**Background**

We build assembly and conveyor lines for a large appliance manufacturer that reviews our prices every year. Each line pushes, clamps, stops and diverts goods with compressed air. We need a double-acting pneumatic cylinder with one rod for these stations. The machine's slides carry the load and sense its position.

**Goals**

- Stroke 150 mm, +1/0.
- Move a guided 60 kg load on level slides against up to 600 N, at 0.6 MPa.
- Run from 30 to 800 mm/s.
- At 0.6 MPa, stop 60 kg from 400 mm/s, or 10 kg from 800 mm/s, at either end without outside shock absorbers. Fitters must be able to adjust the stop on the machine.
- Seals can be changed with hand tools.
- Works cost of 13 euros or less at 20,000 a year.

**Constraints**

- Supply: air filtered to 40 µm, 0.15 to 1.0 MPa; proof pressure 1.5 MPa.
- Ambient: -20 to 70 °C, workshop dust.
- Body within 70 x 70 mm; length with the rod in, 330 mm at most; mass 1.8 kg at most.
- Mounting at either end: four M6 screws on a 47 mm square, reaching up to 14 mm in. The front plate locates the cylinder in a 38 mm hole, over 15 mm.
- Rod end: M16 x 1.5, 32 mm long, its tip 57 mm ahead of the front mounting face when retracted. Fitters hold the rod with a 17 mm spanner and the lock nut with a 23 mm one.
- Two ports on one side for R 1/4 fittings (ISO 7-1).
- The maker is a fluid-power firm with machining, grinding, press work, assembly and test benches. Its suppliers cover castings, forgings, extrusions, sheet metal, plastic and rubber mouldings, fasteners, bearings, heat treatment and coatings.

---

## What the air has to do

The load needs 600 N at 0.6 MPa. A piston that moves briskly needs about as much again to accelerate and to push out the exhaust.

| Bore | Thrust at 0.6 MPa | Verdict |
|---|---|---|
| 40 mm | 754 N | 80% used by the load; little left for speed |
| 50 mm | 1,178 N | 51% used; chosen |
| 63 mm | 1,870 N | its tube does not fit between rods on the 47 mm square |

The rod is 20 mm, because an M16 thread needs a shoulder behind it and the 17 mm flats need metal. Pull is then 1,649 mm² x 0.6 = 989 N. At 1.0 MPa the push is 1,963 N, the load case for rod, piston and stops. Buckling does not decide: over 450 mm, pinned at both ends, the rod carries π² x 206,000 x 7,854 / 450² = 79 kN.

## Holding the ends on

| Barrel | For | Against |
|---|---|---|
| Round tube rolled into the caps | fewest pieces | seals cannot be changed |
| Extruded profile, caps screwed on | no long rods | eight tapped holes a cylinder, 160,000 a year; uneven wall to hone |
| Plain tube between caps, four tie rods | drawn tube needs no holes or threads | more loose pieces |

Cost and service choose tie rods. They lie on the 47 mm square, so each can share its hole with a mounting screw. A sleeve nut in each cap takes the tie rod at its inner end and the M6 screw at its outer end. The tie rods stop 14.5 mm from each mounting face.

At 5 N m a nut pulls about 5 / (0.2 x 0.006) = 4.2 kN, so four pull 16.7 kN. Proof pressure over 52 mm pushes with 3.2 kN, so the caps stay seated.

The tube is 55 mm outside. Pressure asks little: 1.5 x 25 / 2.5 = 15 MPa. The end seat decides. Outside the gasket's 52 mm groove lie 235 mm², which carry 71 MPa. Mounting screws at 10 N m can draw the nuts outward with 10 / (0.2 x 0.006) = 8.3 kN each, so the seat carries at most 4 x 8,300 / 235 = 141 MPa. A 53 mm tube would leave 66 mm² and 253 MPa from the nuts alone, too much for a cast aluminium cap, which yields at about 160 MPa. In steel the tube would weigh 0.61 kg instead of 0.21 kg and take the cylinder to about 1.9 kg, so it is aluminium.

## Stopping 60 kg in 21 mm

The load brings 0.5 x 60 x 0.4² = 4.8 J.

- **Rubber pads alone.** A pad that gives 3 mm must add 1,600 N on average to the thrust. It also yields under supply pressure, which moves the end of the stroke, and it cannot be adjusted.
- **Air cushion.** A sleeve on the piston enters a lip ring in the cap and shuts the main exhaust. The trapped air leaves past a needle. Chosen.

The sleeves are 28 mm across and 23.5 mm long, and seal over the last 21 mm. Stopping takes 4.8 / 0.021 = 229 N on average. With the thrust, that is 1,407 N on 1,348 mm² round the sleeve, or 1.04 MPa.

The sleeves run into the caps. Chambers of that length in front of the caps would add 47 mm and break the 330 mm limit. In the front cap the sleeve stops 1.3 mm short of the rod bush.

The needle has an M5 x 0.5 thread and a cone of 20 degrees a side. One turn opens a gap of 0.5 x sin 20° = 0.17 mm, four times the largest particle in the air. A washer under a snap ring stops it after three turns. Staking the cap's rim over the washer would save the ring, but then the needle's O-ring could not be changed with hand tools. The recess is therefore 3.3 mm deep: 0.8 mm for the washer, 1 mm for the ring's groove and 1.5 mm of metal above it. A key turned with 2 N m against the stop pushes with 2 / (0.2 x 0.005) = 2 kN, which the groove's 15 mm² carry at 133 MPa. To pass the recess the ring is squeezed from 12.4 to 11.5 mm. That bends its 0.8 mm wire to about 1,200 MPa, and spring wire this thin bears some 2,000 MPa, so it springs out again in the groove.

## One gasket for bumper, seal and stroke

A polyurethane cup covers a spigot on each cap. Its 2.3 mm floor is the last bumper, at about 4.6 MPa under full thrust. Its skirt seals and centres the tube, and its floor keeps the lip ring in. Travel is 188.2 - 19 - 2 x (7 + 2.3) = 150.6 mm. Tolerances on tube, piston, caps and gaskets add up to 0.39 mm either way, and clamping shortens the tube by up to 0.2 mm. A 188 mm tube could leave a stroke of only 149.8 mm; hence the extra 0.2 mm.

## Piston and rod

The piston is one aluminium piece with both sleeves. The rod sits 19.5 mm deep in the front sleeve, held by an M12 x 35 screw from behind with thread locker. At 25 N m it clamps with about 10 kN, against 1.6 kN of pull at 1.0 MPa. An O-ring seals the joint.

An acetal ring guides the piston, and a 15 mm oil-filled bronze bush guides the rod. Fully out, they are only 45 mm apart, so each newton sideways at the tip puts 5.7 N on the bush. The machine's slide must take side loads.

One nitrile seal works both ways and holds grease between its beads for slow running. A polyurethane packing in the nose combines pressure lips and a wiper against dust.

## Caps at 40,000 a year

Cutting caps from bar wastes metal and machine time, and a solid pair weighs 0.57 kg before its spigots. Die casting pays at this volume. It asks for draft, 2.5 mm walls, and cores up to 22 mm deep between eight ribs, with metal left round port and needle. Spigot, cushion seat and bores are turned afterwards. Castings can be porous, so the caps are impregnated and leak tested before painting.

Each port is a parallel Rp 1/4 thread with 11 mm of full thread, leading to a 7 mm drilling. At 800 mm/s the air there moves at 1,963 x 800 / 38.5 = 41 m/s.

| Piece | Material | Process |
|---|---|---|
| Caps | aluminium A380 | die cast, turned, drilled, tapped, painted |
| Tube | aluminium 6063-T6 | sawn, faced, honed, hard anodised |
| Tie rods | steel C45 | cut wire, rolled threads, zinc |
| Sleeve nuts, rod nut | steel C10C | cold formed, tapped, zinc |
| Piston rod | steel C45 | turned, milled, ground, hard chromed |
| Piston | aluminium A380 | die cast, turned |
| Rod packing, gaskets | TPU | injection moulded |
| Cushion rings, piston seal | NBR | compression moulded |
| Wear ring | acetal | injection moulded |
| Needles | brass C360 | turned, broached |
| Needle retainers | spring steel | stamped |
| Snap rings | spring steel | coiled from square wire |
| Port plugs; thread protector | LDPE; TPE | injection moulded |
| Label | PET film | printed, die cut |

Bush, O-rings and piston bolt are bought. There are no cables; the machine's valve feeds two hoses.

## Building and opening it

1. Press the bush and snap the packing into the front cap.
2. Fit needle, retainer and snap ring in each cap, then lay in cushion ring and gasket.
3. Put the O-ring on the rod and bolt the piston on; add seal, wear ring and grease.
4. Set the tube on the rear cap and slide the piston in.
5. Pass the front cap over the rod on a fitting sleeve.
6. Lay both caps in a flat nest to square them. Push in the tie rods from the rear with their rear nuts on, add the front nuts and tighten crosswise.
7. Test, then add rod nut, protector, plugs and label.

For service, a 6 mm hex key undoes the sleeve nuts. With the front cap off the rod, the packing is hooked out of its nose. A pick lifts out a needle's snap ring at its gap; a 3 mm hex key then unscrews the needle, which brings the washer with it.

## Check against the brief

| Target | Verdict |
|---|---|
| Stroke 150 +1/0 | to be tested: 150.2 to 151.0 by size, less the 0.1 to 0.2 mm by which clamping shortens the tube; the bumpers yield under thrust. Before they yield, the shortest is 150.2 - 0.2 = 150.0 mm and the longest 151.0 - 0.1 = 150.9 mm; that leaves the two bumpers 0.1 mm to yield between them, which must be measured; if they yield more under thrust, the tube must be shortened by the excess before release |
| 600 N at 0.6 MPa | met: 1,178 N push, 989 N pull, before friction |
| 30 to 800 mm/s; start at 0.15 MPa | to be tested |
| Stopping 60 kg and 10 kg, adjustable | to be tested, with the peak cushion pressure |
| Proof 1.5 MPa | to be tested |
| -20 to 70 °C, dust, 40 µm air | to be tested |
| 70 x 70 mm, 330 mm | met: 62 x 62 mm, 300 mm |
| 1.8 kg | estimated 1.5 kg; to be weighed |
| Mounting, rod end, ports | met: four M6 nuts on 47 mm with 14.5 mm free for 14 mm of screw; a 37.9 mm nose, 15 mm long; rod tip at 57 mm, flats 16.9 mm and lock nut 22.9 mm across; two Rp 1/4 ports on one side; the rod end's 32 mm are 29 mm of thread and a 3 mm relief |
| Seals changed with hand tools | met: hex keys, and a pick for the rod packing and the needles' snap rings; for the rod's O-ring a 10 mm key undoes the piston bolt while a 17 mm spanner holds the rod |
| 13 euros | not costed; served by cast caps, plain tube, cold-formed nuts and no magnet; pieces, machining, assembly and testing must be added up at 20,000 a year before release |

Weak spots still open:

- At 1.0 MPa supply the mean cushion pressure with 60 kg at 400 mm/s could reach 1.6 MPa, above proof. With 10 kg at 800 mm/s it could reach (1,963 + 3.2 / 0.021) / 1,348 = 1.57 MPa. Stopping loads on the cushions is for 0.6 MPa or less, and the label must say so, though its print is not drawn yet; where the supply is higher, a locked regulator in the machine's air line must hold such stations to that. The buyer has yet to agree to it.
- No metal pilot centres the tube; only the gasket skirts do. How far off centre it sits once clamped must be measured; if the piston binds, the caps need a metal pilot.
- With nut length and bore depth both at their limits, a sleeve nut can stand 0.03 mm proud of the mounting face. Its length must be held to ±0.05 mm instead of ±0.08 mm, which leaves it flush at worst.

design.py (build123d, millimetres) builds the pieces and their assembly, and ends with product, the parts list, where each made piece names the folder of its shop programs. Its other words: bodies: what moves as one, the first standing still; joins: how the copies of a body hold; joints: a tree, each at 0 in the pose drawn; holds_by: the pair that keeps a setting, or hand, or load; loose: taken away before the rest moves; flexible: thin and springy; stops: copies that meet at the end of a range; order: each copy with the way it comes from, and how far; show: about six seconds of the product at work; set: formed after fitting; yearly: how many are made in a year; spec: the ratings, loads, sizes and flows of such a product; drives: what moves each axis; tools: tool points with their payload; tolerances: datums, sizes and fits that matter, by piece. Part 1 of 2:

FILE: design.py
"""Double-acting tie-rod air cylinder, 50 bore x 150 stroke, with an adjustable cushion at each end."""

from math import atan2, degrees, pi, radians, sqrt, tan

from build123d import *


# Main sizes
BORE, STROKE, ROD_D = 50, 150, 20
WORKING_MPA, HIGHEST_MPA, PROOF_MPA = 0.6, 1.0, 1.5
PAYLOAD_KG, WORK_N = 60, 600  # a guided load, half the thrust
TOP_SPEED = 800  # mm/s
# The cushions stop the full payload from 400 mm/s (4.8 J), and 10 kg from top speed. Beyond that the machine needs shock absorbers.
PAYLOAD_SPEED, TOP_SPEED_KG = 400, 10
LEAD_IN = 0.5  # chamfer on bores and ends that are put together
EDGE = 0.3  # broken edge
FIT = 0.1  # what comes off a size that a spanner or a mounting plate goes over

# Caps: z = 0 is the mounting face, +z points at the tube, the port face is +y
CAP_W, CAP_L, CAP_R = 62, 27.5, 2
SIDE_DRAFT, CORE_DRAFT = 0.5, 2  # die casting, degrees
MOUNT_PITCH, MOUNT_DEPTH = 47, 14.5  # four M6 on a square, at each end
NOSE_D, NOSE_L, NOSE_R = 38 - FIT, 15, 1.5
CAP_WALL, BOSS_D, RIB_T, RIB_DROP = 2.5, 14.5, 1.8, 2.5
FRONT_HUB_D, REAR_HUB_D = 40, 34
POCKET_H, PORT_POCKET_H, NEEDLE_POCKET_H = 22, 7.5, 11.5
POCKET_R, POCKET_FLOOR_R = 2, 1
WEB_SLOT_X, WEB_SLOT_Y, WEB_SLOT_L, WEB_SLOT_W, WEB_SLOT_H = 2.35, 23.9, 5.4, 2.3, 21.5  # cored between port and needle, 2 or more clear of both
NUT_BORE_D, NUT_BORE_H, TIE_HOLE_D = 10.2, 22.5, 6.6  # the floor, held to 0.05 in depth, is a cone that seats the nut and leads the tie rod in
TIE_MOUTH_D = 8.6  # lead-in for the tie rod on the inner face
SPIGOT_H, SPIGOT_TIP_D, SPIGOT_ROOT_D = 7, 45, 47.4  # turned with the bores, within 0.03 of run-out; it centres the tube through the gasket's skirt
RIM_GROOVE_ID, RIM_GROOVE_D, RIM_GROOVE_H, RIM_GROOVE_LEAN = 48, 52, 1.5, 0.15  # takes the gasket's rim; the tube seats outside it
CAVITY_D, CAVITY_Z = 29.5, 12
CUSHION_SEAT_D, CUSHION_SEAT_H = 36, 7
PACKING_SEAT_D, PACKING_SEAT_H = 30, 11
BEAD_GROOVE_D, BEAD_GROOVE_AT, BEAD_GROOVE_W = 31.6, 3.2, 2.5
LAND_D = 21  # between packing and bush
REAR_CORE_D, REAR_FLOOR, REAR_PAD_D, REAR_PAD_Z = 28, 3, 17, 4.5
DIMPLE_D, DIMPLE_H = 12.5, 1.5  # in the rear face
SPIGOT_Z = CAP_L + SPIGOT_H
CUSHION_SEAT_Z = SPIGOT_Z - CUSHION_SEAT_H

PORT_X, PORT_Z = 8.5, 17
PORT_D, PORT_PITCH, PORT_MOUTH_D = 13.157, 1.337, 13.8
PORT_FULL_H, PORT_TAP_LEAD = 11, 3.5  # full thread for the longest R 1/4 fitting, and the tap's lead beyond it
PORT_THREAD_H = PORT_FULL_H + PORT_TAP_LEAD
PORT_DRILL_D, PORT_DRILL_H = 11.5, 17  # the thread's crests lie at this diameter
PORT_PAD_D, PORT_PAD_Z, PORT_PAD_DRAFT = 5.5, 12, 3  # keeps a full wall between the foot of the drilling and the pocket beside it
PASSAGE_D, PASSAGE_H = 7, 23  # from the port into the cavity

# Needle bores, by their depth under the port face
NEEDLE_X, NEEDLE_Z = 10, 19
RECESS_D, RECESS_H = 11.5, 3.3
SNAP_GROOVE_D, SNAP_GROOVE_W = 12.4, 1  # for a snap ring over the retainer; the 1.5 of metal above it holds against 2 N m on the key
GLAND_D, GLAND_H = 9.5, 9.2
NEEDLE_M, NEEDLE_PITCH, NEEDLE_THREAD_H = 5, 0.5, 15  # M5 x 0.5
SEAT_D, SEAT_H, SEAT_DRILL_H = 2.5, 16.5, 22.5
BLEED_D, BLEED_CIRCLE_D, BLEED_X = 1.8, 40.5, 11.6  # from the spigot's face to the needle
BLEED_Y = sqrt((BLEED_CIRCLE_D / 2) ** 2 - BLEED_X**2)
CHANNEL_W, CHANNEL_H, CHANNEL_ARC, CHANNEL_DRAFT = 2, 1.3, 70, 5  # cast in the spigot's face; a vent of the gasket always lies over it

# Cushion needle: z = 0 is the top of its head
HEAD_D, HEAD_L, KEY_AF, KEY_H = 8, 1, 3.05, 2.5  # for a 3 mm hex key, shut with 0.2 N m
KEY_DRILL_D, KEY_DRILL_H = 3.1, 3
COLLAR_D, COLLAR_L = 9.4, 4
CORD = 1.5  # all O-rings
NEEDLE_RING_ID, NEEDLE_GROOVE_D, RING_GROOVE_W = 7, 7.1, 2
NECK_D, NECK_L, NEEDLE_THREAD_END = 4.2, 1, 9.8
STEM_D, TIP_D, CONE_ANGLE = 3.4, 1.5, 20
NEEDLE_TURNS = 3  # from shut to the retainer; drawn half open
NEEDLE_LIFT = NEEDLE_TURNS * NEEDLE_PITCH
SEAT_ON_CONE = SEAT_H - (RECESS_H + NEEDLE_LIFT - HEAD_L)
CONE_START = SEAT_ON_CONE - (STEM_D - SEAT_D) / 2 / tan(radians(CONE_ANGLE))
NEEDLE_L = SEAT_ON_CONE + (SEAT_D - TIP_D) / 2 / tan(radians(CONE_ANGLE))
NEEDLE_SUNK = RECESS_H + NEEDLE_LIFT / 2 - HEAD_L

# Needle retainer: a hard washer under a snap ring, the needle's opening stop
RETAINER_D, RETAINER_ID = RECESS_D - FIT, 8.2
RETAINER_T = 0.8
SNAP_WIRE, SNAP_GAP = 0.8, 4  # square wire; the gap closes by 2.8 on the way in
SNAP_Z = RETAINER_T - RECESS_H  # from the port face to the retainer's top, where the ring lies

# Piston: z = 0 is its front face, +z points to the rear. The version without switches has no magnet groove
PISTON_D, PISTON_L = 49.5, 19
SLEEVE_D, SLEEVE_L, SLEEVE_TIP_D, SLEEVE_TAPER_L = 28, 23.5, 26.5, 2
SOCKET_H, BOLT_HOLE_D, BOLT_SEAT_Z, BOLT_RECESS_D = 19.5, 14, 17, 20
SEAL_GROOVE_D, SEAL_GROOVE_Z, SEAL_GROOVE_W = 40, 3.5, 4
WEAR_GROOVE_D, WEAR_GROOVE_Z, WEAR_GROOVE_W = 46.8, 9, 8
RELIEF_ID, FRONT_RELIEF_D, FRONT_RELIEF_H, REAR_RELIEF_D, REAR_RELIEF_H = 30, 35.5, 7.5, 37, 6.5
RELIEF_DRAFT, RELIEF_R = 3.5, 0.9

# Seals and guides; a lip is drawn as moulded, into the face that it presses on
LIP_SQUEEZE, HEEL_SQUEEZE = 0.4, 0.1  # a side
PACKING_L, PACKING_HEEL_ID, PACKING_U_H, PACKING_LIP_T = 10.8, 20.6, 4.3, 1
WIPER_GROOVE_H = 2
BUMPER_T, GASKET_ID, GASKET_SKIRT_D, GASKET_RIM_D, RIM_SQUEEZE = 2.3, 32, 51, 51.9, 0.3
SKIRT_RELIEF_D, SKIRT_LEAD_L = 49.4, 1.5  # beyond its sealing band the skirt stands clear of the tube, so that the squeezed band has room
SKIRT_FOOT_GAP, GASKET_RIM_H = 0.6, 0.8  # skirt and rim end short of the cap, so that the floor stays seated on the spigot
VENTS, VENT_W, VENT_H = 6, 2, 0.7  # holes and air grooves in the gasket
CUSHION_RING_L, CUSHION_U_H, CUSHION_LIP_T = 6.8, 2.6, 1
CUSHION_LIP_D, CUSHION_LIP_Z, CUSHION_LIP_END = SLEEVE_D - 2 * LIP_SQUEEZE, 7.8, 8.4  # the lip reaches into the gasket's hole
SEAL_W, SEAL_WAIST, SEAL_CROWN, GREASE_GROOVE_H = 3.6, 2.4, 2.8, 0.5
WEAR_RING_T, WEAR_RING_W, WEAR_RING_GAP, WEAR_LAND_W, WEAR_BAND_H = 1.5, 7.7, 2, 2.8, 0.2
# The sintered bush is drawn as bought, E7 inside and s7 outside. Pressed into its H7 seat on a 20 m5 mandrel, its bore closes to 20 H7.
BUSH_D, BUSH_L, BUSH_PRESS, BUSH_BORE_OVER = 24, 15, 0.045, 0.05

# Tube, tie rods and sleeve nuts
TUBE_D, TUBE_L = 55, STROKE + 38.2  # the 0.2 makes up for what clamping takes off
TUBE_LEAD_L, TUBE_LEAD_H, TUBE_EDGE = 2.5, 0.7, 0.1
ANODISE = 0.025  # half of it grows into the bore, on each side
HONED_D = BORE + ANODISE
TRAVEL = round(TUBE_L - PISTON_L - 2 * (SPIGOT_H + BUMPER_T), 1)  # the stroke is sold as 150 +1/0
LIP_ON_TAPER = SLEEVE_TAPER_L * (CUSHION_LIP_D - SLEEVE_TIP_D) / (SLEEVE_D - SLEEVE_TIP_D)
CUSHION_L = round(SLEEVE_L - LIP_ON_TAPER - (CUSHION_SEAT_H + BUMPER_T - CUSHION_LIP_Z))  # a sleeve shuts the main exhaust over the last 21
BODY_L = TUBE_L + 2 * CAP_L
TIE_M, TIE_PITCH, TIE_WIRE_D, TIE_THREAD_L, TIE_CHAMFER = 6, 1, 5.3, 10, 0.7  # the wire is the blank of the rolled M6-6g ends
TIE_L = BODY_L - 2 * MOUNT_DEPTH
SLEEVE_NUT_D, SLEEVE_KEY_AF, SLEEVE_KEY_H = 10, 6.1, 3  # for a 6 mm hex key, tightened to 5 N m
NUT_SUNK = 0.1  # all but flush: a mounting screw at 10 N m draws the nut against its bracket, and stretches the tie rod by no more than this
SLEEVE_NUT_L = NUT_BORE_H - NUT_SUNK

# Piston rod: z = 0 is its tip
ROD_OUT = 57  # tip ahead of the mounting face, retracted
CHROME, ROD_PLAY = 0.02, 0.04  # f8 once it is plated
ROD_GROUND_D = ROD_D - ROD_PLAY - 2 * CHROME
ROD_M, ROD_PITCH, ROD_THREAD_L, ROD_TIP_CHAMFER = 16, 1.5, 32, 1.2  # M16 x 1.5
ROD_RELIEF_D, ROD_RELIEF_L, ROD_SHOULDER_CHAMFER = 13.7, 3, 1
FLATS_AF, FLATS_L, FLATS_R, FLATS_TURN = 17 - FIT, 7, 1.5, 45
ROD_RING_ID, ROD_GROOVE_D, ROD_GROOVE_AT = 17, 17.6, 4
BOLT_M, BOLT_PITCH, BOLT_L, BOLT_HEAD_D, BOLT_KEY_AF, BOLT_KEY_H = 12, 1.75, 35, 18, 10, 6.6  # ISO 4762, tightened to 25 N m
ROD_TAP_H, ROD_DRILL_D, ROD_DRILL_H = 20, 10.2, 25
PISTON_Y = BODY_L - SPIGOT_Z - BUMPER_T - PISTON_L
ROD_L = ROD_OUT + PISTON_Y - SLEEVE_L + SOCKET_H
ROD_NUT_AF, ROD_NUT_T, ROD_NUT_AT = 23 - FIT, 8, 22.5

# What it is shipped with
PLUG_D, PLUG_T = 14.5, 0.8
PLUG_STEM_D, PLUG_STEM_L, PLUG_WALL, PLUG_RIBS, PLUG_RIB_W = 10.8, 6, 0.8, 6, 0.8
PLUG_BITE, PLUG_LEAD_L = 0.12, 1.5  # the ribs stand this much a side over the crests of the port's thread
PROTECTOR_D, PROTECTOR_WALL, PROTECTOR_GRIP, PROTECTOR_R = 19.4, 1.6, 0.3, 3
PLASTIC_DRAFT = 1
LABEL_L, LABEL_W, LABEL_T, LABEL_R = 40, 18, 0.2, 1

AXIS_Z = CAP_W / 2
FRONT, REAR = 1, -1  # the side of its own x on which each cap has its port
ON_BASE = (Align.CENTER, Align.CENTER, Align.MIN)
HANGING = (Align.CENTER, Align.CENTER, Align.MAX)


def lean(height, angle):
    """How far a drafted wall leans over its height."""
    return height * tan(radians(angle))


def point_h(d):
    """Height of a twist drill's point."""
    return d / 2 / tan(radians(118 / 2))


def section(*corners):
    """Half section about Z through corners (diameter, z), or (diameter, z, radius) where one is rounded."""
    with BuildSketch(Plane.XZ) as sketch:
        Polygon(*[(c[0] / 2, c[1]) for c in corners], align=None)
        for d, z, r in (c for c in corners if len(c) == 3):
            fillet(sketch.vertices().sort_by_distance((d / 2, z, 0))[0], r)
    return sketch.sketch


def port_face(x, z):
    """The place on a cap's port face, with +Z pointing out of it."""
    return Location((x, CAP_W / 2, z), (-90, 0, 0))


def cap_block(hand, hub_d, stock=0):
    """The die-cast square of a cap, cored from its mounting face between wall, bosses, hub and eight ribs; stock lies on that face."""
    with BuildPart() as block:
        face, drop = Plane.XY.offset(-stock), RIB_DROP + stock
        with Locations(face):
            Box(CAP_W, CAP_W, CAP_L + stock, align=ON_BASE)
        sides = block.faces().filter_by(lambda f: abs(f.normal_at().Z) < 0.1 and f.normal_at().Y < 0.9)  # a slide forms the port face square
        draft(sides, Plane.XY.offset(CAP_L), -SIDE_DRAFT)
        fillet(block.edges().filter_by(lambda e: abs(e.tangent_at().Z) > 0.9), CAP_R)
        with BuildSketch(face) as recess:
            Rectangle(CAP_W - 2 * CAP_WALL, CAP_W - 2 * CAP_WALL)
            with GridLocations(MOUNT_PITCH, MOUNT_PITCH, 2, 2):
                Circle(BOSS_D / 2, mode=Mode.SUBTRACT)
            fillet([v for v in recess.vertices() if abs(max(abs(v.X), abs(v.Y)) - CAP_W / 2 + CAP_WALL) < 0.01], POCKET_R)
        extrude(amount=drop, taper=CORE_DRAFT, mode=Mode.SUBTRACT)
        hub_root = hub_d / 2 + lean(drop, CORE_DRAFT)
        with Locations(face):
            Cone(hub_d / 2, hub_root, drop, align=ON_BASE)
        with BuildSketch(Plane.XY.offset(RIB_DROP), mode=Mode.PRIVATE) as pockets:
            add(recess.sketch_local)
            offset(amount=-lean(drop, CORE_DRAFT))
            Circle(hub_root, mode=Mode.SUBTRACT)
            with PolarLocations(0, 4, angular_range=180):
                Rectangle(2 * CAP_W, RIB_T, mode=Mode.SUBTRACT)
            on_rib = lambda v: min(abs(v.X), abs(v.Y), abs(abs(v.X) - abs(v.Y)) / sqrt(2)) < RIB_T
            fillet([v for v in pockets.vertices() if on_rib(v)], POCKET_R)
        for pocket in pockets.sketch.faces():
            middle = pocket.center()
            depth = POCKET_H
            if middle.Y > abs(middle.X):  # metal stays round the port and the needle
                depth = PORT_POCKET_H if middle.X * hand > 0 else NEEDLE_POCKET_H
            with BuildPart(mode=Mode.SUBTRACT) as core:
                extrude(pocket, amount=depth - RIB_DROP)
                draft(core.faces().filter_by(lambda f: abs(f.normal_at().Z) < 0.1), Plane.XY.offset(RIB_DROP), CORE_DRAFT)
                fillet(core.edges().group_by(Axis.Z)[-1], POCKET_FLOOR_R)
                if middle.X * hand > middle.Y > 0:  # the pocket beside the port
                    with Locations((hand * (PORT_X + PORT_DRILL_D / 2), CAP_W / 2 - PORT_DRILL_H, PORT_PAD_Z)):
                        Cone(PORT_PAD_D / 2, PORT_PAD_D / 2 + lean(CAP_L - PORT_PAD_Z, PORT_PAD_DRAFT), CAP_L - PORT_PAD_Z, align=ON_BASE, mode=Mode.SUBTRACT)
        slot_z = NEEDLE_POCKET_H - POCKET_FLOOR_R
        with BuildSketch(Plane.XY.offset(slot_z)):
            with Locations((-hand * WEB_SLOT_X, WEB_SLOT_Y)):
                SlotOverall(WEB_SLOT_L, WEB_SLOT_W, rotation=90)
        extrude(amount=WEB_SLOT_H - slot_z, taper=CORE_DRAFT, mode=Mode.SUBTRACT)
        # Conical spigot for the gasket, and the groove for its rim
        groove_z = CAP_L - RIM_GROOVE_H
        revolve(section((0, CAP_L), (SPIGOT_ROOT_D, CAP_L), (SPIGOT_TIP_D, SPIGOT_Z), (0, SPIGOT_Z)), Axis.Z)
        revolve(section((RIM_GROOVE_ID, CAP_L), (RIM_GROOVE_ID + 2 * RIM_GROOVE_LEAN, groove_z, LEAD_IN),
                        (RIM_GROOVE_D - 2 * RIM_GROOVE_LEAN, groove_z, LEAD_IN), (RIM_GROOVE_D, CAP_L)), Axis.Z, mode=Mode.SUBTRACT)
    return block.part


def bleed_channel(hand, stock=0):
    """The arc in the spigot's face that leads from a vent of the gasket to the bleed hole; stock lies on that face."""
    with BuildPart() as channel:
        start = degrees(atan2(BLEED_Y, -hand * BLEED_X)) - CHANNEL_ARC / 2
        with BuildSketch(Plane.XY.offset(SPIGOT_Z + stock)):
            with BuildLine(mode=Mode.PRIVATE) as arc:
                CenterArc((0, 0), BLEED_CIRCLE_D / 2, start, CHANNEL_ARC)
            SlotArc(arc.wire(), CHANNEL_W + 2 * lean(CHANNEL_H + stock, CHANNEL_DRAFT))
        extrude(amount=CHANNEL_H + stock, dir=(0, 0, -1))
        draft(channel.faces().filter_by(lambda f: abs(f.normal_at().Z) < 0.1), Plane.XY.offset(SPIGOT_Z + stock), -CHANNEL_DRAFT)
    return channel.part


def cap_drillings(hand):
    """The holes of a cap: tie-rod holes, port, needle bore, bleed hole and its channel."""
    with BuildPart() as tie_hole:
        revolve(section((0, 0), (NUT_BORE_D + 2 * EDGE, 0), (NUT_BORE_D, EDGE), (NUT_BORE_D, NUT_BORE_H - point_h(NUT_BORE_D - TIE_HOLE_D)),
                        (TIE_HOLE_D, NUT_BORE_H), (TIE_HOLE_D, CAP_L - (TIE_MOUTH_D - TIE_HOLE_D) / 2), (TIE_MOUTH_D, CAP_L), (0, CAP_L)), Axis.Z)
    with BuildPart() as port:
        revolve(section((0, 0), (PORT_MOUTH_D, 0), (PORT_D, (PORT_D - PORT_MOUTH_D) / 2), (PORT_D, -PORT_THREAD_H),
                        (PORT_DRILL_D, -PORT_THREAD_H), (PORT_DRILL_D, -PORT_DRILL_H),
                        (PASSAGE_D, -PORT_DRILL_H - point_h(PORT_DRILL_D - PASSAGE_D)), (PASSAGE_D, -PASSAGE_H),
                        (0, -PASSAGE_H - point_h(PASSAGE_D))), Axis.Z)
    with BuildPart() as needle_bore:
        revolve(section((0, 0), (RECESS_D + 2 * EDGE, 0), (RECESS_D, -EDGE),
                        (RECESS_D, SNAP_Z + SNAP_GROOVE_W), (SNAP_GROOVE_D, SNAP_Z + SNAP_GROOVE_W),
                        (SNAP_GROOVE_D, SNAP_Z), (RECESS_D, SNAP_Z), (RECESS_D, -RECESS_H),
                        (GLAND_D + 2 * EDGE, -RECESS_H), (GLAND_D, -RECESS_H - EDGE), (GLAND_D, -GLAND_H),
                        (NEEDLE_M, -GLAND_H), (NEEDLE_M, -NEEDLE_THREAD_H), (NEEDLE_M - NEEDLE_PITCH, -NEEDLE_THREAD_H),
                        (NEEDLE_M - NEEDLE_PITCH, -SEAT_H), (SEAT_D, -SEAT_H), (SEAT_D, -SEAT_DRILL_H),
                        (0, -SEAT_DRILL_H - point_h(SEAT_D))), Axis.Z)
    with BuildPart() as drillings:
        with GridLocations(MOUNT_PITCH, MOUNT_PITCH, 2, 2):
            add(tie_hole.part)
        with Locations(port_face(hand * PORT_X, PORT_Z)):
            add(port.part)
        with Locations(port_face(-hand * NEEDLE_X, NEEDLE_Z)):
            add(needle_bore.part)
        with Locations((-hand * BLEED_X, BLEED_Y, NEEDLE_Z)):
            Cylinder(BLEED_D / 2, SPIGOT_Z - NEEDLE_Z, rotation=(0, 0, 90), align=ON_BASE)
        add(bleed_channel(hand))
    return drillings.part


# Bores of the caps as (diameter, z), from the open end inward
CUSHION_BORE = [(CUSHION_SEAT_D + 2 * EDGE, SPIGOT_Z), (CUSHION_SEAT_D, SPIGOT_Z - EDGE), (CUSHION_SEAT_D, CUSHION_SEAT_Z),
                (CAVITY_D + 2 * EDGE, CUSHION_SEAT_Z), (CAVITY_D, CUSHION_SEAT_Z - EDGE), (CAVITY_D, CAVITY_Z)]
PACKING_Z = PACKING_SEAT_H - NOSE_L
BUSH_Z = CAVITY_Z - BUSH_L
BUSH_BORE = [(BUSH_D + 2 * LEAD_IN, CAVITY_Z), (BUSH_D, CAVITY_Z - LEAD_IN), (BUSH_D, BUSH_Z), (LAND_D, BUSH_Z), (LAND_D, PACKING_Z)]
PACKING_BORE = [(PACKING_SEAT_D + 2 * LEAD_IN, -NOSE_L), (PACKING_SEAT_D, LEAD_IN - NOSE_L), (PACKING_SEAT_D, PACKING_Z)]
REAR_CORE = [(REAR_CORE_D, CAVITY_Z), (REAR_CORE_D - 2 * lean(CAVITY_Z - REAR_FLOOR, CORE_DRAFT), REAR_FLOOR, POCKET_R),
             (REAR_PAD_D + 2 * (REAR_PAD_Z - REAR_FLOOR), REAR_FLOOR), (REAR_PAD_D, REAR_PAD_Z), (0, REAR_PAD_Z)]
DIMPLE = [(DIMPLE_D, 0), (DIMPLE_D - 2 * EDGE, DIMPLE_H), (0, DIMPLE_H)]


def make_front_cap():
    with BuildPart() as cap:
        add(cap_block(FRONT, FRONT_HUB_D))
        Cylinder(NOSE_D / 2, NOSE_L, align=HANGING)
        fillet(cap.edges().sort_by(Axis.Z)[0], NOSE_R)
        revolve(section((0, SPIGOT_Z), *CUSHION_BORE, *BUSH_BORE, *PACKING_BORE[::-1], (0, -NOSE_L)), Axis.Z, mode=Mode.SUBTRACT)
        with Locations((0, 0, BEAD_GROOVE_AT - NOSE_L)):
            Cylinder(BEAD_GROOVE_D / 2, BEAD_GROOVE_W, align=ON_BASE, mode=Mode.SUBTRACT)
        add(cap_drillings(FRONT), mode=Mode.SUBTRACT)
    return cap.part


def make_rear_cap():
    with BuildPart() as cap:
        add(cap_block(REAR, REAR_HUB_D))
        revolve(section((0, SPIGOT_Z), *CUSHION_BORE, *REAR_CORE), Axis.Z, mode=Mode.SUBTRACT)
        revolve(section((0, 0), *DIMPLE), Axis.Z, mode=Mode.SUBTRACT)
        add(cap_drillings(REAR), mode=Mode.SUBTRACT)
    return cap.part


def make_tube():
    with BuildPart() as tube:
        mouth = BORE + 2 * TUBE_LEAD_H  # lead-in for the piston seal
        revolve(section((mouth, 0), (TUBE_D, 0), (TUBE_D, TUBE_L), (mouth, TUBE_L), (HONED_D, TUBE_L - TUBE_LEAD_L), (HONED_D, TUBE_LEAD_L)), Axis.Z)
        chamfer(tube.edges().filter_by(GeomType.CIRCLE).group_by(SortBy.RADIUS)[-1], TUBE_EDGE)
    return tube.part


def make_tie_rod():
    with BuildPart() as rod:
        Cylinder(TIE_WIRE_D / 2, TIE_L, align=ON_BASE)
        with Locations((0, 0, 0), (0, 0, TIE_L - TIE_THREAD_L)):
            Cylinder(TIE_M / 2, TIE_THREAD_L, align=ON_BASE)
        ends = rod.edges().filter_by(GeomType.CIRCLE).sort_by(Axis.Z)
        chamfer([ends[0], ends[-1]], TIE_CHAMFER)
    return rod.part


NUT_CONE_H = point_h(SLEEVE_NUT_D - TIE_HOLE_D)


def make_sleeve_nut():
    """Its inner end is a cone that seats in the cap, and takes the tie rod; its outer end takes the M6 mounting screw."""
    with BuildPart() as nut:
        revolve(section((0, 0), (SLEEVE_NUT_D - 2 * EDGE, 0), (SLEEVE_NUT_D, EDGE), (SLEEVE_NUT_D, SLEEVE_NUT_L - NUT_CONE_H),
                        (TIE_HOLE_D, SLEEVE_NUT_L), (0, SLEEVE_NUT_L)), Axis.Z)
        Hole(TIE_M / 2)
        with BuildSketch():
            RegularPolygon(SLEEVE_KEY_AF / 2, 6, major_radius=False)
        extrude(amount=SLEEVE_KEY_H, mode=Mode.SUBTRACT)
    return nut.part


def make_piston_rod():
    with BuildPart() as rod:
        thread_end = ROD_THREAD_L - ROD_RELIEF_L
        revolve(section((0, 0), (ROD_M - 2 * ROD_TIP_CHAMFER, 0), (ROD_M, ROD_TIP_CHAMFER), (ROD_M, thread_end),
                        (ROD_RELIEF_D, thread_end), (ROD_RELIEF_D, ROD_THREAD_L),
                        (ROD_GROUND_D - 2 * ROD_SHOULDER_CHAMFER, ROD_THREAD_L), (ROD_GROUND_D, ROD_THREAD_L + ROD_SHOULDER_CHAMFER),
                        (ROD_GROUND_D, ROD_L - LEAD_IN), (ROD_GROUND_D - 2 * LEAD_IN, ROD_L), (0, ROD_L)), Axis.Z)
        # Four spanner flats that run out in a radius
        with BuildSketch(Plane.XZ) as flat:
            with Locations((FLATS_AF / 2, ROD_THREAD_L + FLATS_L)):
                Rectangle(ROD_D / 2, 2 * FLATS_L, align=(Align.MIN, Align.MAX))
            fillet(flat.vertices(), FLATS_R)
        cut = extrude(amount=ROD_D / 2, both=True, mode=Mode.PRIVATE)
        with PolarLocations(0, 4):
            add(cut, mode=Mode.SUBTRACT)
        # O-ring groove, and the thread for the piston bolt
        with BuildSketch(Plane.XY.offset(ROD_L - ROD_GROOVE_AT)):
            Circle(ROD_D)
            Circle(ROD_GROOVE_D / 2, mode=Mode.SUBTRACT)
        extrude(amount=RING_GROOVE_W / 2, both=True, mode=Mode.SUBTRACT)
        revolve(section((0, ROD_L), (BOLT_M + 2 * EDGE, ROD_L), (BOLT_M, ROD_L - EDGE), (BOLT_M, ROD_L - ROD_TAP_H),
                        (ROD_DRILL_D, ROD_L - ROD_TAP_H), (ROD_DRILL_D, ROD_L - ROD_DRILL_H),
                        (0, ROD_L - ROD_DRILL_H - point_h(ROD_DRILL_D))), Axis.Z, mode=Mode.SUBTRACT)
    return rod.part


ROD_NUT_CORNER_D = ROD_NUT_AF * 2 / sqrt(3)
ROD_NUT_FACE_D = ROD_NUT_AF - 2 * LEAD_IN
ROD_NUT_BEVEL = lean((ROD_NUT_CORNER_D - ROD_NUT_FACE_D) / 2, 30)


def make_rod_nut():
    with BuildPart() as nut:
        with BuildSketch():
            RegularPolygon(ROD_NUT_AF / 2, 6, major_radius=False)
        extrude(amount=ROD_NUT_T)
        revolve(section((ROD_M, 0), (ROD_NUT_FACE_D, 0), (ROD_NUT_CORNER_D, ROD_NUT_BEVEL), (ROD_NUT_CORNER_D, ROD_NUT_T - ROD_NUT_BEVEL),
                        (ROD_NUT_FACE_D, ROD_NUT_T), (ROD_M, ROD_NUT_T)), Axis.Z, mode=Mode.INTERSECT)
    return nut.part


def relief_groove(outer_d, z, depth):
    """Corners of a cast groove in the piston's face at z; depth is negative in the rear face."""
    narrow = 2 * lean(abs(depth), RELIEF_DRAFT)
    return [(RELIEF_ID, z), (RELIEF_ID + narrow, z + depth, RELIEF_R), (outer_d - narrow, z + depth, RELIEF_R), (outer_d, z)]


def make_piston():
    with BuildPart() as piston:
        Cylinder(PISTON_D / 2, PISTON_L, align=ON_BASE)
        chamfer(piston.edges().filter_by(GeomType.CIRCLE), EDGE)
        # A cushion sleeve on each side, with a tapered nose
        front, rear = -SLEEVE_L, PISTON_L + SLEEVE_L
        revolve(section((0, front), (SLEEVE_TIP_D, front), (SLEEVE_D, front + SLEEVE_TAPER_L),
                        (SLEEVE_D, rear - SLEEVE_TAPER_L), (SLEEVE_TIP_D, rear), (0, rear)), Axis.Z)
        # Rod socket, bolt hole and recess for the bolt's head
        revolve(section((0, front), (ROD_D + 2 * LEAD_IN, front), (ROD_D, front + 2 * LEAD_IN), (ROD_D, front + SOCKET_H),
                        (BOLT_HOLE_D, front + SOCKET_H), (BOLT_HOLE_D, BOLT_SEAT_Z), (BOLT_RECESS_D, BOLT_SEAT_Z),
                        (BOLT_RECESS_D, rear - LEAD_IN), (BOLT_RECESS_D + 2 * LEAD_IN, rear), (0, rear)), Axis.Z, mode=Mode.SUBTRACT)
        for d, z, width in ((SEAL_GROOVE_D, SEAL_GROOVE_Z, SEAL_GROOVE_W), (WEAR_GROOVE_D, WEAR_GROOVE_Z, WEAR_GROOVE_W)):
            with BuildSketch(Plane.XY.offset(z)):
                Circle(BORE / 2)
                Circle(d / 2, mode=Mode.SUBTRACT)
            extrude(amount=width, mode=Mode.SUBTRACT)
        revolve(section(*relief_groove(FRONT_RELIEF_D, 0, FRONT_RELIEF_H)), Axis.Z, mode=Mode.SUBTRACT)
        revolve(section(*relief_groove(REAR_RELIEF_D, PISTON_L, -REAR_RELIEF_H)), Axis.Z, mode=Mode.SUBTRACT)
    return piston.part


def make_piston_seal():
    """Seals both ways: a broad foot, a waist, and two beads with a grease groove between them."""
    with BuildPart() as seal:
        foot, crown = SEAL_GROOVE_D - 2 * LIP_SQUEEZE, BORE + 2 * LIP_SQUEEZE
        waist = (foot + crown) / 2
        revolve(section((foot, 0), (foot, SEAL_W / 2, LEAD_IN), (foot + SEAL_W, SEAL_W / 2, LEAD_IN), (waist, SEAL_WAIST / 2, LEAD_IN),
                        (crown, SEAL_CROWN / 2, LEAD_IN), (crown, GREASE_GROOVE_H), (crown - 2 * GREASE_GROOVE_H, 0)), Axis.Z)
        mirror(about=Plane.XY)
    return seal.part


def make_wear_ring():
    """Its plain bore lies on the groove's floor. Two lands ride in the tube; the band between them is set in, and holds grease."""
    with BuildPart() as ring:
        inner, outer, band = WEAR_GROOVE_D, WEAR_GROOVE_D + 2 * WEAR_RING_T, WEAR_RING_W / 2 - WEAR_LAND_W
        revolve(section((inner, 0), (inner, WEAR_RING_W / 2),
                        (outer - EDGE, WEAR_RING_W / 2), (outer, WEAR_RING_W / 2 - LEAD_IN), (outer, band),
                        (outer - 2 * WEAR_BAND_H, band - LEAD_IN), (outer - 2 * WEAR_BAND_H, 0)), Axis.Z)
        with BuildSketch(Plane.XZ):  # split, so that it opens over the piston
            Trapezoid(WEAR_RING_GAP, WEAR_RING_W, 90 + PLASTIC_DRAFT, align=(Align.CENTER, Align.MIN))
        extrude(amount=-BORE, mode=Mode.SUBTRACT)
        mirror(about=Plane.XY)
    return ring.part


def make_rod_packing():
    """z = 0 is the outer face: a wiper lip there, two pressure lips at the other end, and a bead that holds it in the nose."""
    with BuildPart() as packing:
        heel, outer, lip = PACKING_SEAT_D + 2 * HEEL_SQUEEZE, PACKING_SEAT_D + 2 * LIP_SQUEEZE, ROD_D - 2 * LIP_SQUEEZE
        middle, root = (PACKING_SEAT_D + ROD_D) / 2, PACKING_L - PACKING_U_H
        bead, inner_end = BEAD_GROOVE_AT, PACKING_L - PACKING_LIP_T
        revolve(section((lip, 0), (lip + 2 * PACKING_LIP_T, 0), (PACKING_HEEL_ID + 2 * PACKING_LIP_T, WIPER_GROOVE_H),
                        (middle - PACKING_LIP_T, WIPER_GROOVE_H), (middle, 0), (PACKING_SEAT_D - EDGE, 0),
                        (PACKING_SEAT_D, bead), (BEAD_GROOVE_D, bead), (BEAD_GROOVE_D, bead + PACKING_LIP_T),
                        (heel, bead + BEAD_GROOVE_W), (heel, root), (outer, inner_end),
                        (PACKING_SEAT_D, PACKING_L), (PACKING_SEAT_D - 2 * PACKING_LIP_T, PACKING_L),
                        (middle + PACKING_LIP_T, root, EDGE), (middle - PACKING_LIP_T, root, EDGE),
                        (lip + 2 * PACKING_LIP_T, inner_end), (ROD_D + EDGE, inner_end), (lip, inner_end - PACKING_LIP_T),
                        (PACKING_HEEL_ID, root), (PACKING_HEEL_ID, WIPER_GROOVE_H)), Axis.Z)
    return packing.part


def make_cushion_ring():
    """Its lip points at the piston: trapped air presses it on the sleeve, air from the port lifts it."""
    with BuildPart() as ring:
        outer = CUSHION_SEAT_D + 2 * LIP_SQUEEZE
        top, root = CUSHION_RING_L, CUSHION_RING_L - CUSHION_U_H
        revolve(section((CAVITY_D, 0), (CUSHION_SEAT_D - EDGE, 0), (outer, top), (outer - 3 * CUSHION_LIP_T, top),
                        (GASKET_ID + CUSHION_LIP_T / 2, root, EDGE), (GASKET_ID - CUSHION_LIP_T, root, EDGE),
                        (CUSHION_LIP_D + 2.5 * CUSHION_LIP_T, CUSHION_LIP_END), (SLEEVE_D + EDGE, CUSHION_LIP_END), (CUSHION_LIP_D, CUSHION_LIP_Z),
                        (CAVITY_D - EDGE, root - CUSHION_LIP_T)), Axis.Z)
    return ring.part


def make_cushion_gasket():
    """z = 0 is the cap's inner face. The floor is the bumper, a band on the skirt centres and seals the tube, the rim lies under its end."""
    with BuildPart() as gasket:
        top = SPIGOT_H + BUMPER_T
        foot_d = SPIGOT_ROOT_D - (SPIGOT_ROOT_D - SPIGOT_TIP_D) * SKIRT_FOOT_GAP / SPIGOT_H
        revolve(section((GASKET_ID, SPIGOT_H), (SPIGOT_TIP_D - 2 * HEEL_SQUEEZE, SPIGOT_H), (foot_d - 2 * HEEL_SQUEEZE, SKIRT_FOOT_GAP), (RIM_GROOVE_ID, SKIRT_FOOT_GAP),
                        (RIM_GROOVE_ID + 2 * RIM_GROOVE_LEAN, -GASKET_RIM_H, LEAD_IN), (GASKET_RIM_D - EDGE, -GASKET_RIM_H, LEAD_IN),
                        (GASKET_RIM_D, RIM_SQUEEZE), (GASKET_SKIRT_D, RIM_SQUEEZE), (BORE + 2 * LIP_SQUEEZE, TUBE_LEAD_L),
                        (SKIRT_RELIEF_D, TUBE_LEAD_L + SKIRT_LEAD_L), (SKIRT_RELIEF_D - EDGE, top, LEAD_IN), (GASKET_ID + EDGE, top)), Axis.Z)
        # The floor lies flat on the spigot. At any angle one of its vents meets the cap's bleed channel; grooves lead air over the piston's face
        with PolarLocations(BLEED_CIRCLE_D / 2, VENTS):
            Hole(VENT_W / 2)
        with BuildSketch(Plane.XY.offset(top)):
            with PolarLocations(BLEED_CIRCLE_D / 2, VENTS):
                Rectangle(BORE - GASKET_ID, VENT_W + LEAD_IN)
        extrude(amount=-VENT_H, mode=Mode.SUBTRACT)
    return gasket.part


def make_cushion_needle():
    with BuildPart() as needle:
        collar_end = HEAD_L + COLLAR_L
        revolve(section((0, 0), (HEAD_D - 2 * EDGE, 0), (HEAD_D, -EDGE), (HEAD_D, -HEAD_L), (COLLAR_D, -HEAD_L),
                        (COLLAR_D, EDGE - collar_end), (COLLAR_D - 2 * EDGE, -collar_end), (NECK_D, -collar_end),
                        (NECK_D, -collar_end - NECK_L), (NEEDLE_M, -collar_end - NECK_L), (NEEDLE_M, EDGE - NEEDLE_THREAD_END),
                        (NEEDLE_M - 2 * EDGE, -NEEDLE_THREAD_END), (STEM_D, -NEEDLE_THREAD_END), (STEM_D, -CONE_START),
                        (TIP_D, -NEEDLE_L), (0, -NEEDLE_L)), Axis.Z)
        with BuildSketch(Plane.XY.offset(-HEAD_L - COLLAR_L / 2)):
            Circle(COLLAR_D)
            Circle(NEEDLE_GROOVE_D / 2, mode=Mode.SUBTRACT)
        extrude(amount=RING_GROOVE_W / 2, both=True, mode=Mode.SUBTRACT)
        # Socket for a 3 mm hex key, broached in a drilled hole
        revolve(section((0, 0), (KEY_DRILL_D, 0), (KEY_DRILL_D, -KEY_DRILL_H), (0, -KEY_DRILL_H - point_h(KEY_DRILL_D))), Axis.Z, mode=Mode.SUBTRACT)
        with BuildSketch():
            RegularPolygon(KEY_AF / 2, 6, major_radius=False)
        extrude(amount=-KEY_H, mode=Mode.SUBTRACT)
    return needle.part


def make_needle_retainer():
    with BuildPart() as retainer:
        with BuildSketch():
            Circle(RETAINER_D / 2)
            Circle(RETAINER_ID / 2, mode=Mode.SUBTRACT)
        extrude(amount=RETAINER_T)
    return retainer.part


def make_snap_ring():
    """Holds the needle retainer, drawn as it lies in its groove. A pick lifts it out at the gap."""
    with BuildPart() as ring:
        with BuildSketch():
            Circle(SNAP_GROOVE_D / 2)
            Circle(SNAP_GROOVE_D / 2 - SNAP_WIRE, mode=Mode.SUBTRACT)
            with Locations((0, SNAP_GROOVE_D / 2)):
                Rectangle(SNAP_GAP, 4 * SNAP_WIRE, mode=Mode.SUBTRACT)
        extrude(amount=SNAP_WIRE)
    return ring.part


def make_port_plug():
    """z = 0 is the port face. The crests of the port's thread bite into its thin ribs."""
    with BuildPart() as plug:
        Cone(PLUG_D / 2, PLUG_D / 2 - EDGE, PLUG_T, align=ON_BASE)
        taper, hollow = 2 * lean(PLUG_STEM_L, PLASTIC_DRAFT), PLUG_STEM_D - 2 * PLUG_WALL
        revolve(section((PLUG_STEM_D, 0), (PLUG_STEM_D - taper, -PLUG_STEM_L), (hollow, -PLUG_STEM_L), (hollow - taper, 0)), Axis.Z)
        fillet(plug.edges().filter_by(GeomType.CIRCLE).filter_by(lambda e: e.radius < PORT_D / 2 and abs(e.arc_center.Z) < 0.01), EDGE)
        crest, grip = PORT_DRILL_D / 2 + PLUG_BITE, PLUG_STEM_L - PLUG_LEAD_L
        with BuildSketch(Plane.XZ):
            Polygon((hollow / 2 + EDGE, 0), (crest, 0), (crest - lean(grip, PLASTIC_DRAFT / 2), -grip), (hollow / 2 + EDGE, -PLUG_STEM_L), align=None)
        rib = extrude(amount=PLUG_RIB_W / 2, both=True, mode=Mode.PRIVATE)
        with PolarLocations(0, PLUG_RIBS):
            add(rib)
    return plug.part


def make_thread_protector():
    """z = 0 is where it meets the rod's tip."""
    with BuildPart() as protector:
        taper = 2 * lean(ROD_NUT_AT, PLASTIC_DRAFT / 2)
        inner = ROD_M - 2 * PROTECTOR_GRIP
        revolve(section((0, 0), (inner, 0, LEAD_IN), (inner + taper, ROD_NUT_AT - LEAD_IN), (inner + taper + LEAD_IN, ROD_NUT_AT),
                        (PROTECTOR_D, ROD_NUT_AT), (PROTECTOR_D - 2 * lean(ROD_NUT_AT, PLASTIC_DRAFT), -PROTECTOR_WALL, PROTECTOR_R),
                        (0, -PROTECTOR_WALL)), Axis.Z)
    return protector.part


LABEL_ARC = LABEL_W / (TUBE_D / 2 + LABEL_T / 2) * 180 / pi


def make_label():
    """The type label, as it lies on the tube. Its print, with the 0.6 MPa limit for stopping loads on the cushions, is not drawn."""
    with BuildPart() as label:
        revolve(section((TUBE_D, 0), (TUBE_D + 2 * LABEL_T, 0), (TUBE_D + 2 * LABEL_T, LABEL_L), (TUBE_D, LABEL_L)), Axis.Z, LABEL_ARC)
        fillet(label.edges().group_by(SortBy.LENGTH)[0], LABEL_R)
    return label.part


def make_guide_bush():
    with BuildPart() as bush:
        Cylinder((BUSH_D + BUSH_PRESS) / 2, BUSH_L, align=ON_BASE)
        Hole((ROD_D + BUSH_BORE_OVER) / 2)
        chamfer(bush.edges().filter_by(GeomType.CIRCLE), EDGE)
    return bush.part


def make_piston_bolt():
    with BuildPart() as bolt:
        Cylinder(BOLT_HEAD_D / 2, BOLT_M, align=ON_BASE)
        Cylinder(BOLT_M / 2, BOLT_L, align=HANGING)
        chamfer(bolt.edges().filter_by(GeomType.CIRCLE).sort_by(Axis.Z)[0], BOLT_M / 20)
        chamfer(bolt.edges().filter_by(GeomType.CIRCLE).sort_by(Axis.Z)[-1], BOLT_M / 10)
        with BuildSketch(Plane.XY.offset(BOLT_M)):
            RegularPolygon(BOLT_KEY_AF / 2, 6, major_radius=False)
        extrude(amount=-BOLT_KEY_H, mode=Mode.SUBTRACT)
    return bolt.part


def make_o_ring(inner_d):
    with BuildPart() as ring:
        Torus((inner_d + CORD) / 2, CORD / 2)
    return ring.part


def rearward(y, x=0, z=0):
    """A place whose +Z points along the cylinder to the rear and whose +Y points up."""
    return Location(Plane((x, y, AXIS_Z + z), x_dir=(-1, 0, 0), z_dir=(0, 1, 0)))


def forward(y, x=0, z=0):
    """A place whose +Z points along the cylinder to the rod's tip and whose +Y points up."""
    return Location(Plane((x, y, AXIS_Z + z), x_dir=(1, 0, 0), z_dir=(0, -1, 0)))

CORNERS = [(x * MOUNT_PITCH / 2, z * MOUNT_PITCH / 2) for x, z in ((-1, 1), (1, 1), (1, -1), (-1, -1))]
PORT_YS = (PORT_Z, BODY_L - PORT_Z)
NEEDLE_YS = (NEEDLE_Z, BODY_L - NEEDLE_Z)

if __name__ == "__main__":
    tie_rod, sleeve_nut, gasket, cushion_ring = make_tie_rod(), make_sleeve_nut(), make_cushion_gasket(), make_cushion_ring()
    needle, needle_ring, retainer, plug = make_cushion_needle(), make_o_ring(NEEDLE_RING_ID), make_needle_retainer(), make_port_plug()
    snap_ring = make_snap_ring()
    assembly = Compound(children=[
        rearward(0) * make_front_cap(),  # Front cap-1
        forward(BODY_L) * make_rear_cap(),  # Rear cap-1
        rearward(CAP_L) * make_tube(),  # Tube-1
        *[rearward(MOUNT_DEPTH, x, z) * tie_rod for x, z in CORNERS],  # Tie rod
        *[rearward(NUT_SUNK, x, z) * sleeve_nut for x, z in CORNERS],  # Sleeve nut
        *[forward(BODY_L - NUT_SUNK, x, z) * sleeve_nut for x, z in CORNERS],  # Sleeve nut
        rearward(BUSH_Z) * make_guide_bush(),  # Guide bush-1
        rearward(-NOSE_L) * make_rod_packing(),  # Rod packing-1
        *[place * cushion_ring for place in (rearward(CUSHION_SEAT_Z), forward(BODY_L - CUSHION_SEAT_Z))],  # Cushion ring
        *[place * gasket for place in (rearward(CAP_L), forward(BODY_L - CAP_L))],  # Cushion gasket
        *[Location((NEEDLE_X, y, CAP_W - NEEDLE_SUNK)) * needle for y in NEEDLE_YS],  # Cushion needle
        *[Location((NEEDLE_X, y, CAP_W - NEEDLE_SUNK - HEAD_L - COLLAR_L / 2)) * needle_ring for y in NEEDLE_YS],  # Needle O-ring
        *[Location((NEEDLE_X, y, CAP_W - RECESS_H)) * retainer for y in NEEDLE_YS],  # Needle retainer
        *[Location((NEEDLE_X, y, CAP_W + SNAP_Z)) * snap_ring for y in NEEDLE_YS],  # Snap ring
        *[Location((-PORT_X, y, CAP_W)) * plug for y in PORT_YS],  # Port plug
        rearward((BODY_L - LABEL_L) / 2) * Rot(0, 0, 90 - LABEL_ARC / 2) * make_label(),  # Label-1
        rearward(-ROD_OUT) * Rot(0, 0, FLATS_TURN) * make_piston_rod(),  # Piston rod-1
        rearward(ROD_L - ROD_OUT - ROD_GROOVE_AT) * make_o_ring(ROD_RING_ID),  # Rod O-ring-1
        rearward(PISTON_Y) * make_piston(),  # Piston-1
        rearward(PISTON_Y + BOLT_SEAT_Z) * make_piston_bolt(),  # Piston bolt, thread lock-1
        rearward(PISTON_Y + SEAL_GROOVE_Z + SEAL_GROOVE_W / 2) * make_piston_seal(),  # Piston seal-1
        rearward(PISTON_Y + WEAR_GROOVE_Z + WEAR_GROOVE_W / 2) * make_wear_ring(),  # Wear ring-1
        rearward(ROD_NUT_AT - ROD_OUT) * Rot(0, 0, 30) * make_rod_nut(),  # Rod nut-1
        rearward(-ROD_OUT) * make_thread_protector(),  # Thread protector-1
    ])


def thread(male, d, pitch, start, end):
    return {"male": male, "d": d, "pitch": pitch, "from": list(start), "to": list(end)}


def cap_threads(hand):
    top = CAP_W / 2
    return [thread(False, PORT_D, PORT_PITCH, (hand * PORT_X, top, PORT_Z), (hand * PORT_X, top - PORT_THREAD_H, PORT_Z)),
            thread(False, NEEDLE_M, NEEDLE_PITCH, (-hand * NEEDLE_X, top - GLAND_H, NEEDLE_Z), (-hand * NEEDLE_X, top - NEEDLE_THREAD_H, NEEDLE_Z))]


def fit(d, z, size, **more):
    """The tolerance of a round face about a piece's Z."""
    return {"at": [d / 2, 0, z], "size": size, **more}


def level(d, z, band):
    """The tolerance, plus or minus, of a flat face across a piece's Z."""
    return {"at": [d / 2, 0, z], "place": band}


def cap_fits(hand):
    """What both caps hold closely: cushion ring seat, spigot face, seat of the tube, and the needle's gland and recess."""
    return [fit(CUSHION_SEAT_D, CUSHION_SEAT_Z + CUSHION_SEAT_H / 2, "H9", position=0.05, ra=1.6),
            level(SPIGOT_TIP_D - 1, SPIGOT_Z, 0.03), level(TUBE_D - 1, CAP_L, 0.03),
            {"at": [-hand * NEEDLE_X, CAP_W / 2 - (RECESS_H + GLAND_H) / 2, NEEDLE_Z], "d": GLAND_D, "size": "H8", "ra": 0.8},
            {"at": [-hand * NEEDLE_X, CAP_W / 2 - RECESS_H + RETAINER_T / 2, NEEDLE_Z], "d": RECESS_D, "size": "H11"}]


def cap_steps(n):
    """Needle, retainer, snap ring, cushion ring and gasket go into cap n: 1 the front one, 2 the rear one."""
    inside = [0, 1 if n == 1 else -1, 0]
    return [{"group": f"needle {n}", "steps": [{"put": [f"Cushion needle-{n}"]}, {"put": [f"Needle O-ring-{n}"], "from": [0, 0, -1], "travel": 20}]},
            {"put": [f"@needle {n}"], "from": [0, 0, 1], "travel": 25},
            {"put": [f"Needle retainer-{n}"], "from": [0, 0, 1], "travel": 10},
            {"put": [f"Snap ring-{n}"], "from": [0, 0, 1], "travel": 10},
            {"put": [f"Cushion ring-{n}"], "from": inside, "travel": 15},
            {"put": [f"Cushion gasket-{n}"], "from": inside, "travel": 15}]


PISTON_AREA = pi * BORE**2 / 4
HALF_TURNS = 180 * NEEDLE_TURNS
IN_PORT = [[-PORT_X, y, CAP_W - PORT_FULL_H] for y in PORT_YS]
IN_CHAMBER = [[0, y, AXIS_Z + BLEED_CIRCLE_D / 2] for y in (SPIGOT_Z + 3 * BUMPER_T, BODY_L - SPIGOT_Z - 3 * BUMPER_T)]
AHEAD, BEHIND, ABOVE = [0, -1, 0], [0, 1, 0], [0, 0, 1]

# Supply: filtered air at 0.15 to 1.0 MPa from the machine's five-port valve. The rear port extends the rod, the front port retracts it.
product = {
    "name": "Double-acting pneumatic cylinder",
    "yearly": 20000,
    "pieces": {
        # Both caps are impregnated and leak tested between machining and painting
        "Front cap": {"folder": "front_cap", "material": "aluminium A380", "finish": "#2b2c30 paint", "threads": cap_threads(FRONT)},
        "Rear cap": {"folder": "rear_cap", "material": "aluminium A380", "finish": "#2b2c30 paint", "threads": cap_threads(REAR)},
        "Tube": {"folder": "tube", "material": "aluminium 6063-T6", "finish": "#aaa8a8 anodised aluminium"},
        "Tie rod": {"folder": "tie_rod", "material": "steel C45", "finish": "zinc steel",
                    "threads": [thread(True, TIE_M, TIE_PITCH, (0, 0, z), (0, 0, z + TIE_THREAD_L)) for z in (0, TIE_L - TIE_THREAD_L)]},
        "Sleeve nut": {"folder": "sleeve_nut", "material": "cold-heading steel C10C", "finish": "zinc steel",
                       "threads": [thread(False, TIE_M, TIE_PITCH, (0, 0, SLEEVE_KEY_H), (0, 0, SLEEVE_NUT_L))]},
        "Guide bush": {"bought": "oil-filled sintered bronze plain bearing bush 20 E7 x 24 s7 x 15", "material": "sintered bronze", "finish": "bronze", "grams": 14},
        "Rod packing": {"folder": "rod_packing", "material": "TPU", "finish": "#2f8f72 plastic"},
        "Cushion ring": {"folder": "cushion_ring", "material": "rubber NBR", "finish": "black rubber"},
        "Cushion gasket": {"folder": "cushion_gasket", "material": "TPU", "finish": "#d9cfae plastic"},
        "Cushion needle": {"folder": "cushion_needle", "material": "brass C360", "finish": "brass",
                           "threads": [thread(True, NEEDLE_M, NEEDLE_PITCH, (0, 0, -HEAD_L - COLLAR_L - NECK_L), (0, 0, -NEEDLE_THREAD_END))]},
        "Needle O-ring": {"bought": f"ORING {NEEDLE_RING_ID}x{CORD}", "material": "rubber NBR"},
        "Needle retainer": {"folder": "needle_retainer", "material": "spring steel", "finish": "blackened steel"},
        # Squeezed together on its way in, it takes its drawn shape once it springs out in the groove
        "Snap ring": {"folder": "snap_ring", "material": "spring steel", "finish": "blackened steel", "flexible": True, "set": True},
        "Port plug": {"folder": "port_plug", "material": "LDPE", "finish": "#4a4b4f plastic"},
        "Label": {"folder": "label", "material": "PET", "finish": "white plastic", "flexible": True},
        "Piston rod": {"folder": "piston_rod", "material": "steel C45", "finish": "chrome",
                       "threads": [thread(True, ROD_M, ROD_PITCH, (0, 0, 0), (0, 0, ROD_THREAD_L - ROD_RELIEF_L)),
                                   thread(False, BOLT_M, BOLT_PITCH, (0, 0, ROD_L), (0, 0, ROD_L - ROD_TAP_H))]},
        "Rod O-ring": {"bought": f"ORING {ROD_RING_ID}x{CORD}", "material": "rubber NBR"},
        "Piston": {"folder": "piston", "material": "aluminium A380", "finish": "aluminium"},
        "Piston bolt, thread lock": {"bought": f"ISO4762 M{BOLT_M}x{BOLT_L}"},
        "Piston seal": {"folder": "piston_seal", "material": "rubber NBR", "finish": "black rubber"},
        "Wear ring": {"folder": "wear_ring", "material": "acetal (POM)", "finish": "white plastic", "flexible": True},
        "Rod nut": {"folder": "rod_nut", "material": "cold-heading steel C10C", "finish": "zinc steel",
                    "threads": [thread(False, ROD_M, ROD_PITCH, (0, 0, 0), (0, 0, ROD_NUT_T))]},
        "Thread protector": {"folder": "thread_protector", "material": "TPE", "finish": "#6f9fe0 plastic"},
    },
    # Piston and rod are what slides; their two rings are a body of their own so that the rod can turn in them
    "bodies": {
        "barrel": ["Front cap-1", "Rear cap-1", "Tube-1"],
        "piston rings": ["Piston seal-1", "Wear ring-1"],
        "rod": ["Piston rod-1", "Rod O-ring-1", "Piston-1", "Piston bolt, thread lock-1", "Rod nut-1"],
        "front needle": ["Cushion needle-1", "Needle O-ring-1"],
        "rear needle": ["Cushion needle-2", "Needle O-ring-2"],
        "front plug": ["Port plug-1"],
        "rear plug": ["Port plug-2"],
        "protector": ["Thread protector-1"],
    },
    "joins": [["Guide bush-1", "Front cap-1", "press"], ["Rod packing-1", "Front cap-1", "snap"],
              ["Snap ring-1", "Front cap-1", "snap"], ["Snap ring-2", "Rear cap-1", "snap"],
              ["Label-1", "Tube-1", "glue"]],
    "joints": [
        {"name": "stroke", "type": "slide", "on": "barrel", "moves": "piston rings", "at": [0, PISTON_Y, AXIS_Z], "axis": AHEAD, "range": [0, TRAVEL]},
        {"name": "rod spin", "type": "hinge", "on": "piston rings", "moves": "rod", "at": [0, PISTON_Y, AXIS_Z], "axis": AHEAD,
         "holds_by": ["Piston seal-1", "Piston-1"]},
        *[{"name": f"{end} cushion", "type": "screw", "on": "barrel", "moves": f"{end} needle", "at": [NEEDLE_X, y, CAP_W], "axis": ABOVE,
           "pitch": NEEDLE_PITCH, "range": [-HALF_TURNS, HALF_TURNS], "holds_by": [f"Needle O-ring-{n}", cap]}
          for n, end, cap, y in zip((1, 2), ("front", "rear"), ("Front cap-1", "Rear cap-1"), NEEDLE_YS)],
        # Plugs and protector only stick there for shipping, and come off before use
        *[{"name": f"unplug {end}", "type": "slide", "on": "barrel", "moves": f"{end} plug", "at": [-PORT_X, y, CAP_W], "axis": ABOVE,
           "range": [0, 4 * PLUG_STEM_L], "loose": True} for end, y in zip(("front", "rear"), PORT_YS)],
        {"name": "uncap", "type": "slide", "on": "rod", "moves": "protector", "at": [0, -ROD_OUT, AXIS_Z], "axis": AHEAD,
         "range": [0, ROD_THREAD_L], "loose": True},
    ],
    "stops": [
        {"joint": "stroke", "at": 0, "between": ["Piston-1", "Cushion gasket-2"]},
        {"joint": "stroke", "at": TRAVEL, "between": ["Piston-1", "Cushion gasket-1"]},
        {"joint": "front cushion", "at": -HALF_TURNS, "between": ["Cushion needle-1", "Front cap-1"]},
        {"joint": "front cushion", "at": HALF_TURNS, "between": ["Cushion needle-1", "Needle retainer-1"]},
        {"joint": "rear cushion", "at": -HALF_TURNS, "between": ["Cushion needle-2", "Rear cap-1"]},
        {"joint": "rear cushion", "at": HALF_TURNS, "between": ["Cushion needle-2", "Needle retainer-2"]},
    ],
    "drives": [{"joint": "stroke", "by": ["Tube-1", "Piston seal-1"], "rated": round(PISTON_AREA * WORKING_MPA),
                "peak": round(PISTON_AREA * HIGHEST_MPA), "speed": TOP_SPEED}],
    "tools": [{"on": "Piston rod-1", "at": [0, -ROD_OUT, AXIS_Z], "payload_kg": PAYLOAD_KG}],
    "order": [
        {"put": ["Rear cap-1"]},
        *cap_steps(2),
        {"put": ["Tube-1"], "from": AHEAD, "travel": 20},
        {"group": "piston and rod", "steps": [
            {"put": ["Piston rod-1"]},
            {"put": ["Rod O-ring-1"], "from": BEHIND, "travel": 10},
            {"put": ["Piston-1"], "from": BEHIND, "travel": 25},
            {"put": ["Piston bolt, thread lock-1"], "from": BEHIND, "travel": 65},
            {"put": ["Piston seal-1"], "from": AHEAD, "travel": 260},
            {"put": ["Wear ring-1"], "from": BEHIND, "travel": 40}]},
        {"put": ["@piston and rod"], "from": AHEAD, "travel": 210},
        {"group": "front end", "steps": [
            {"put": ["Front cap-1"]},
            {"put": ["Guide bush-1"], "from": BEHIND, "travel": 40},
            {"put": ["Rod packing-1"], "from": AHEAD, "travel": 15},
            *cap_steps(1)]},
        {"put": ["@front end"], "from": AHEAD, "travel": 100},  # a fitting sleeve over thread and flats saves the lips
        # Both caps lie on their bottom faces in one flat nest, which squares them and lines up their holes until the nuts are tight
        *[step for n in range(1, 5) for step in (
            {"group": f"tie {n}", "steps": [{"put": [f"Tie rod-{n}"]}, {"put": [f"Sleeve nut-{n + 4}"], "from": BEHIND, "travel": 12}]},
            {"put": [f"@tie {n}"], "from": BEHIND, "travel": 235})],
        {"put": [f"Sleeve nut-{n}" for n in (1, 3, 2, 4)], "from": AHEAD, "travel": 25},
        {"put": ["Rod nut-1"], "from": AHEAD, "travel": 32},
        {"put": ["Thread protector-1"], "from": AHEAD, "travel": 25},
        {"put": ["Port plug-1", "Port plug-2"], "from": ABOVE, "travel": 10},
        {"put": ["Label-1"], "from": ABOVE, "travel": 10},
    ],
    "show": [
        {"move": {"unplug front": 4 * PLUG_STEM_L, "unplug rear": 4 * PLUG_STEM_L, "uncap": ROD_THREAD_L}, "seconds": 0.7},
        {"move": {"front cushion": -180, "rear cushion": -180}, "seconds": 0.7},
        {"move": {"stroke": TRAVEL - CUSHION_L}, "seconds": 1.2},
        {"move": {"stroke": TRAVEL}, "seconds": 0.8},
        {"move": {"rod spin": 90}, "seconds": 0.8},
        {"move": {"stroke": CUSHION_L}, "seconds": 1.2},
        {"move": {"stroke": 0}, "seconds": 0.8},
    ],
